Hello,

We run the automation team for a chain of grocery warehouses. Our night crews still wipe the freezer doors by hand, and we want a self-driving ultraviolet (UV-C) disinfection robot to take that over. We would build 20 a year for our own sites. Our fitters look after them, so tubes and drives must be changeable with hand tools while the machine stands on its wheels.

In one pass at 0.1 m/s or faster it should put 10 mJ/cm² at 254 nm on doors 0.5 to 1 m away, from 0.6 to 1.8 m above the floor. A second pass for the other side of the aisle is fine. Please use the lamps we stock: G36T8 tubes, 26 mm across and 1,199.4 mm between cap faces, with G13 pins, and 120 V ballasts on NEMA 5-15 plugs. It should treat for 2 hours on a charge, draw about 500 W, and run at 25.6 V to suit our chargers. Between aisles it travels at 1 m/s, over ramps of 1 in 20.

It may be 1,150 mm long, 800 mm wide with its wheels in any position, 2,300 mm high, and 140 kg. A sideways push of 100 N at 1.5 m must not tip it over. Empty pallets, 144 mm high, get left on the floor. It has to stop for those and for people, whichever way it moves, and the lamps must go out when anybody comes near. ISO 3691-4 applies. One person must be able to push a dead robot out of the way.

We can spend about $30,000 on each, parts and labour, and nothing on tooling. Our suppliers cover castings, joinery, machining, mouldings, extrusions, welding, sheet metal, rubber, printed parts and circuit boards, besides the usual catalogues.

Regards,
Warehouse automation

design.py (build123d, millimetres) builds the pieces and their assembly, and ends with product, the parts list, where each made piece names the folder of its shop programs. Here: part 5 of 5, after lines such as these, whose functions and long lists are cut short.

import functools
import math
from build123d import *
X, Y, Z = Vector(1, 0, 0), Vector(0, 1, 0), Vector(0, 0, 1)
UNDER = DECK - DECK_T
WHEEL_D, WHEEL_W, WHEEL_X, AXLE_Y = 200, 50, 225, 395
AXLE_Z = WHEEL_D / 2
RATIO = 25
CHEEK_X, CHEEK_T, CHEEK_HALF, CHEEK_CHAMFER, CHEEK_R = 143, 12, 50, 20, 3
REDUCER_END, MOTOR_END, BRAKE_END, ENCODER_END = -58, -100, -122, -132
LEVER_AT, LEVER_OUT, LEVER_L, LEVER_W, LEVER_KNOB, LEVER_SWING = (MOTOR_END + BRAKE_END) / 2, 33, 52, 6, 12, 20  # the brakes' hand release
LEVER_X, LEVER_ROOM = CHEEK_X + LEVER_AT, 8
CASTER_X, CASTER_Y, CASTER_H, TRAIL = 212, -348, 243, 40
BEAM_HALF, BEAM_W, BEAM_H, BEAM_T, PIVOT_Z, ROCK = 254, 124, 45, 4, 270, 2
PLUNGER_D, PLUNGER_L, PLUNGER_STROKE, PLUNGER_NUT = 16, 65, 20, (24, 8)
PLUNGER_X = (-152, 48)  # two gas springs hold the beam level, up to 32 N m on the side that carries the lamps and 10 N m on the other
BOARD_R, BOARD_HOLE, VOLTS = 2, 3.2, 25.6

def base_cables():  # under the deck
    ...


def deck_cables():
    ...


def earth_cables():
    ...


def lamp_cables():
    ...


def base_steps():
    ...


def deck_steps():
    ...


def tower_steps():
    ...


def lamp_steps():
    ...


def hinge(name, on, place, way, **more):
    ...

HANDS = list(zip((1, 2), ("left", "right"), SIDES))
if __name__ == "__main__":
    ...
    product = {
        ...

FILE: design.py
        "joints": [
            *(hinge(f"{hand} wheel", "frame", (s * WHEEL_X, AXLE_Y, AXLE_Z), -X) for _, hand, s in HANDS),
            *(hinge(f"{hand} rotor", "frame", (s * (CHEEK_X + MOTOR_END), AXLE_Y, AXLE_Z), -X) for _, hand, s in HANDS),
            hinge("caster beam", "frame", (0, CASTER_Y, PIVOT_Z), Y, range=[-ROCK, ROCK], holds_by="load"),
            *({**hinge(f"{hand} plunger", "caster beam", (PLUNGER_X[n - 1], CASTER_Y, UNDER), Z, range=[-PLUNGER_STROKE, 0]), "type": "slide"} for n, hand, _ in HANDS),
            *(hinge(f"{hand} brake lever", "frame", (s * LEVER_X, AXLE_Y + LEVER_OUT, AXLE_Z), Z * s, range=[0, LEVER_SWING], holds_by=[f"Brake lever-{n}", f"Brake body-{n}"]) for n, hand, s in HANDS),
            *(hinge(f"{hand} swivel", "caster beam", (s * CASTER_X, CASTER_Y, CASTER_H - 13), Z) for _, hand, s in HANDS),
            *(hinge(f"{hand} caster wheel", f"{hand} swivel", (s * CASTER_X, CASTER_Y - TRAIL, AXLE_Z), -X) for _, hand, s in HANDS)],
        "stops": [
            *({"joint": "caster beam", "at": -s * ROCK, "between": [f"Beam stop screw-{n}", "Deck plate-1"]} for n, _, s in HANDS),
            *({"joint": f"{hand} plunger", "at": end, "between": [f"Plunger rod-{n}", f"Plunger body-{n}"]} for n, hand, _ in HANDS for end in (-PLUNGER_STROKE, 0)),
            *({"joint": f"{hand} brake lever", "at": end, "between": [f"Brake lever-{n}", f"Brake body-{n}"]} for n, hand, _ in HANDS for end in (0, LEVER_SWING))],
        "followers": [{"joint": f"{hand} plunger", "between": [f"Plunger rod-{n}", "Deck plate-1"], "toward": 1} for n, hand, _ in HANDS],
        "couples": [{"follows": f"{hand} rotor", "drive": f"{hand} wheel", "ratio": RATIO, "between": [f"Reducer sun-{n}", f"Reducer carrier-{n}"], "unit": True} for n, hand, _ in HANDS],
        "drives": [{"joint": f"{hand} wheel", "by": [f"Motor stator-{n}", f"Motor rotor-{n}"], "rated": 10, "peak": 20, "speed": 570, "brake": True} for n, hand, _ in HANDS],
        "rolls": {"along": [0, 1, 0], "wheels": [*([f"{hand} wheel", f"Drive wheel-{n}"] for n, hand, _ in HANDS), *([f"{hand} caster wheel", f"Caster wheel-{n}"] for n, hand, _ in HANDS)]},
        # Traction rail, 25.6 V, 30 A: traction battery, fuse, main switch, contactor 1, motor controller; 4 mm2 wire.
        #   Precharge resistor 1 across contactor 1 fills the controller's capacitors; the contactor closes 1 s after the main switch at the soonest, and before the torque is let on.
        #   Each motor (10 A, 20 A peak), its encoder with the Hall sensors, and its brake (0.3 A, with its release switch) has a cable from the controller, which won't drive while a lever is thrown.
        # Charging, 29.2 V, 2 x 8 A, 1.5 mm2: each circuit of the socket passes a diode, so the pins are dead without the charger, and then a 10 A fuse where it meets the thick wire.
        #   Diode 1 charges the traction battery by the fuse block, the main switch and the 30 A fuse; diode 2 the lamp battery by the charge fuse, the isolator and the terminal fuse.
        # Logic rail, 25.6 V, 3.5 A: tapped ahead of contactor 1, through the 5 A fuse of the fuse block to the computer, which passes it on with RS-485 to control board 1 and the safety relay, and 5 V by USB to each camera.
        #   The 2 A fuse feeds the motor controller's logic and its encoders, which so count on through every stop.
        #   A coaxial lead joins the computer to the aerial on the deck. Control board 1 switches the two tail lights, and reads the safety relay's signals for stopped and charging.
        # Stop circuit, fed by the safety relay. Two inputs each: the two stop buttons in series, the stop receiver, the chain of five person detectors, and the travel field and the wider lamp field of each of the four scanners.
        #   One input each: the reset button, the receiver's start contact, the mirror contacts of both contactors, and the socket's pilot pins, which the charger's plug bridges; 27 of 32 in all.
        #   Outputs: two coils, two torque-off lines, the brakes' only supply, the supply of control board 2, and four lines that choose the scanners' fields; 10 of 12.
        #   The second read head of each encoder gives the relay speed and direction. It holds turning and reversing to 0.3 m/s, and arms the fields on the side that the robot moves to, so it can back or turn away.
        #   A travel field or too high a speed drops the controller's safe cable, with torque and brakes, and leaves contactor 1 shut; the robot goes on once the field is clear.
        #   Button, receiver and pilot pins drop the safe cable and contactor 1 as well, until the reset button is pressed and let go.
        #   Every stop, each lamp field and each detector drop contactor 2 and control board 2, until the remote's start key is pressed with all of them clear. A welded contactor blocks the next start.
        #   Control board 2 drives the sounder, which warns before the lamps strike, and the inverter's remote input; it cannot keep the lamps on.
        # Lamp rail, 25.6 V, 17 A: lamp battery, 60 A terminal fuse, isolator, contactor 2, inverter; 10 mm2 wire.
        #   The precharge resistor across contactor 2 fills the inverter's capacitors, and passes 3.5 W at most: too little for a tube.
        # Mains rail, 120 V, 3.3 A: inverter with its GFCI, outlet strip with its breaker, an earthed cord to each ballast, and a sheathed twin lead to each end of each tube; the lower leads rise in the ducts.
        # Earth, 2.5 mm2: from the earth bar to the inverter, the ballast panel and the lowest bonding strip of each bank; the duct joins a bank's four strips, and a wire from the second goes to its guard.
        #   Toothed slot nuts, bare plates and ribbed washers join the tower's profiles to the bar. A cable of several cores is drawn as one line
        "cables": base_cables() + deck_cables() + earth_cables() + lamp_cables(),
        "order": base_steps() + deck_steps() + tower_steps() + lamp_steps(),
        "show": [
            {"light": True, "seconds": 0.6},
            {"move": {"roll": 700}, "seconds": 2.4},
            {"move": {"roll": 560, "left swivel": 180, "right swivel": -180}, "seconds": 1.2},
            {"move": {"roll": 0}, "seconds": 2}],
        "spec": {"grams": 109000,
                 "size": [580, 1015, 2000], "volts": VOLTS, "watts": 500, "run_hours": 2},
    }
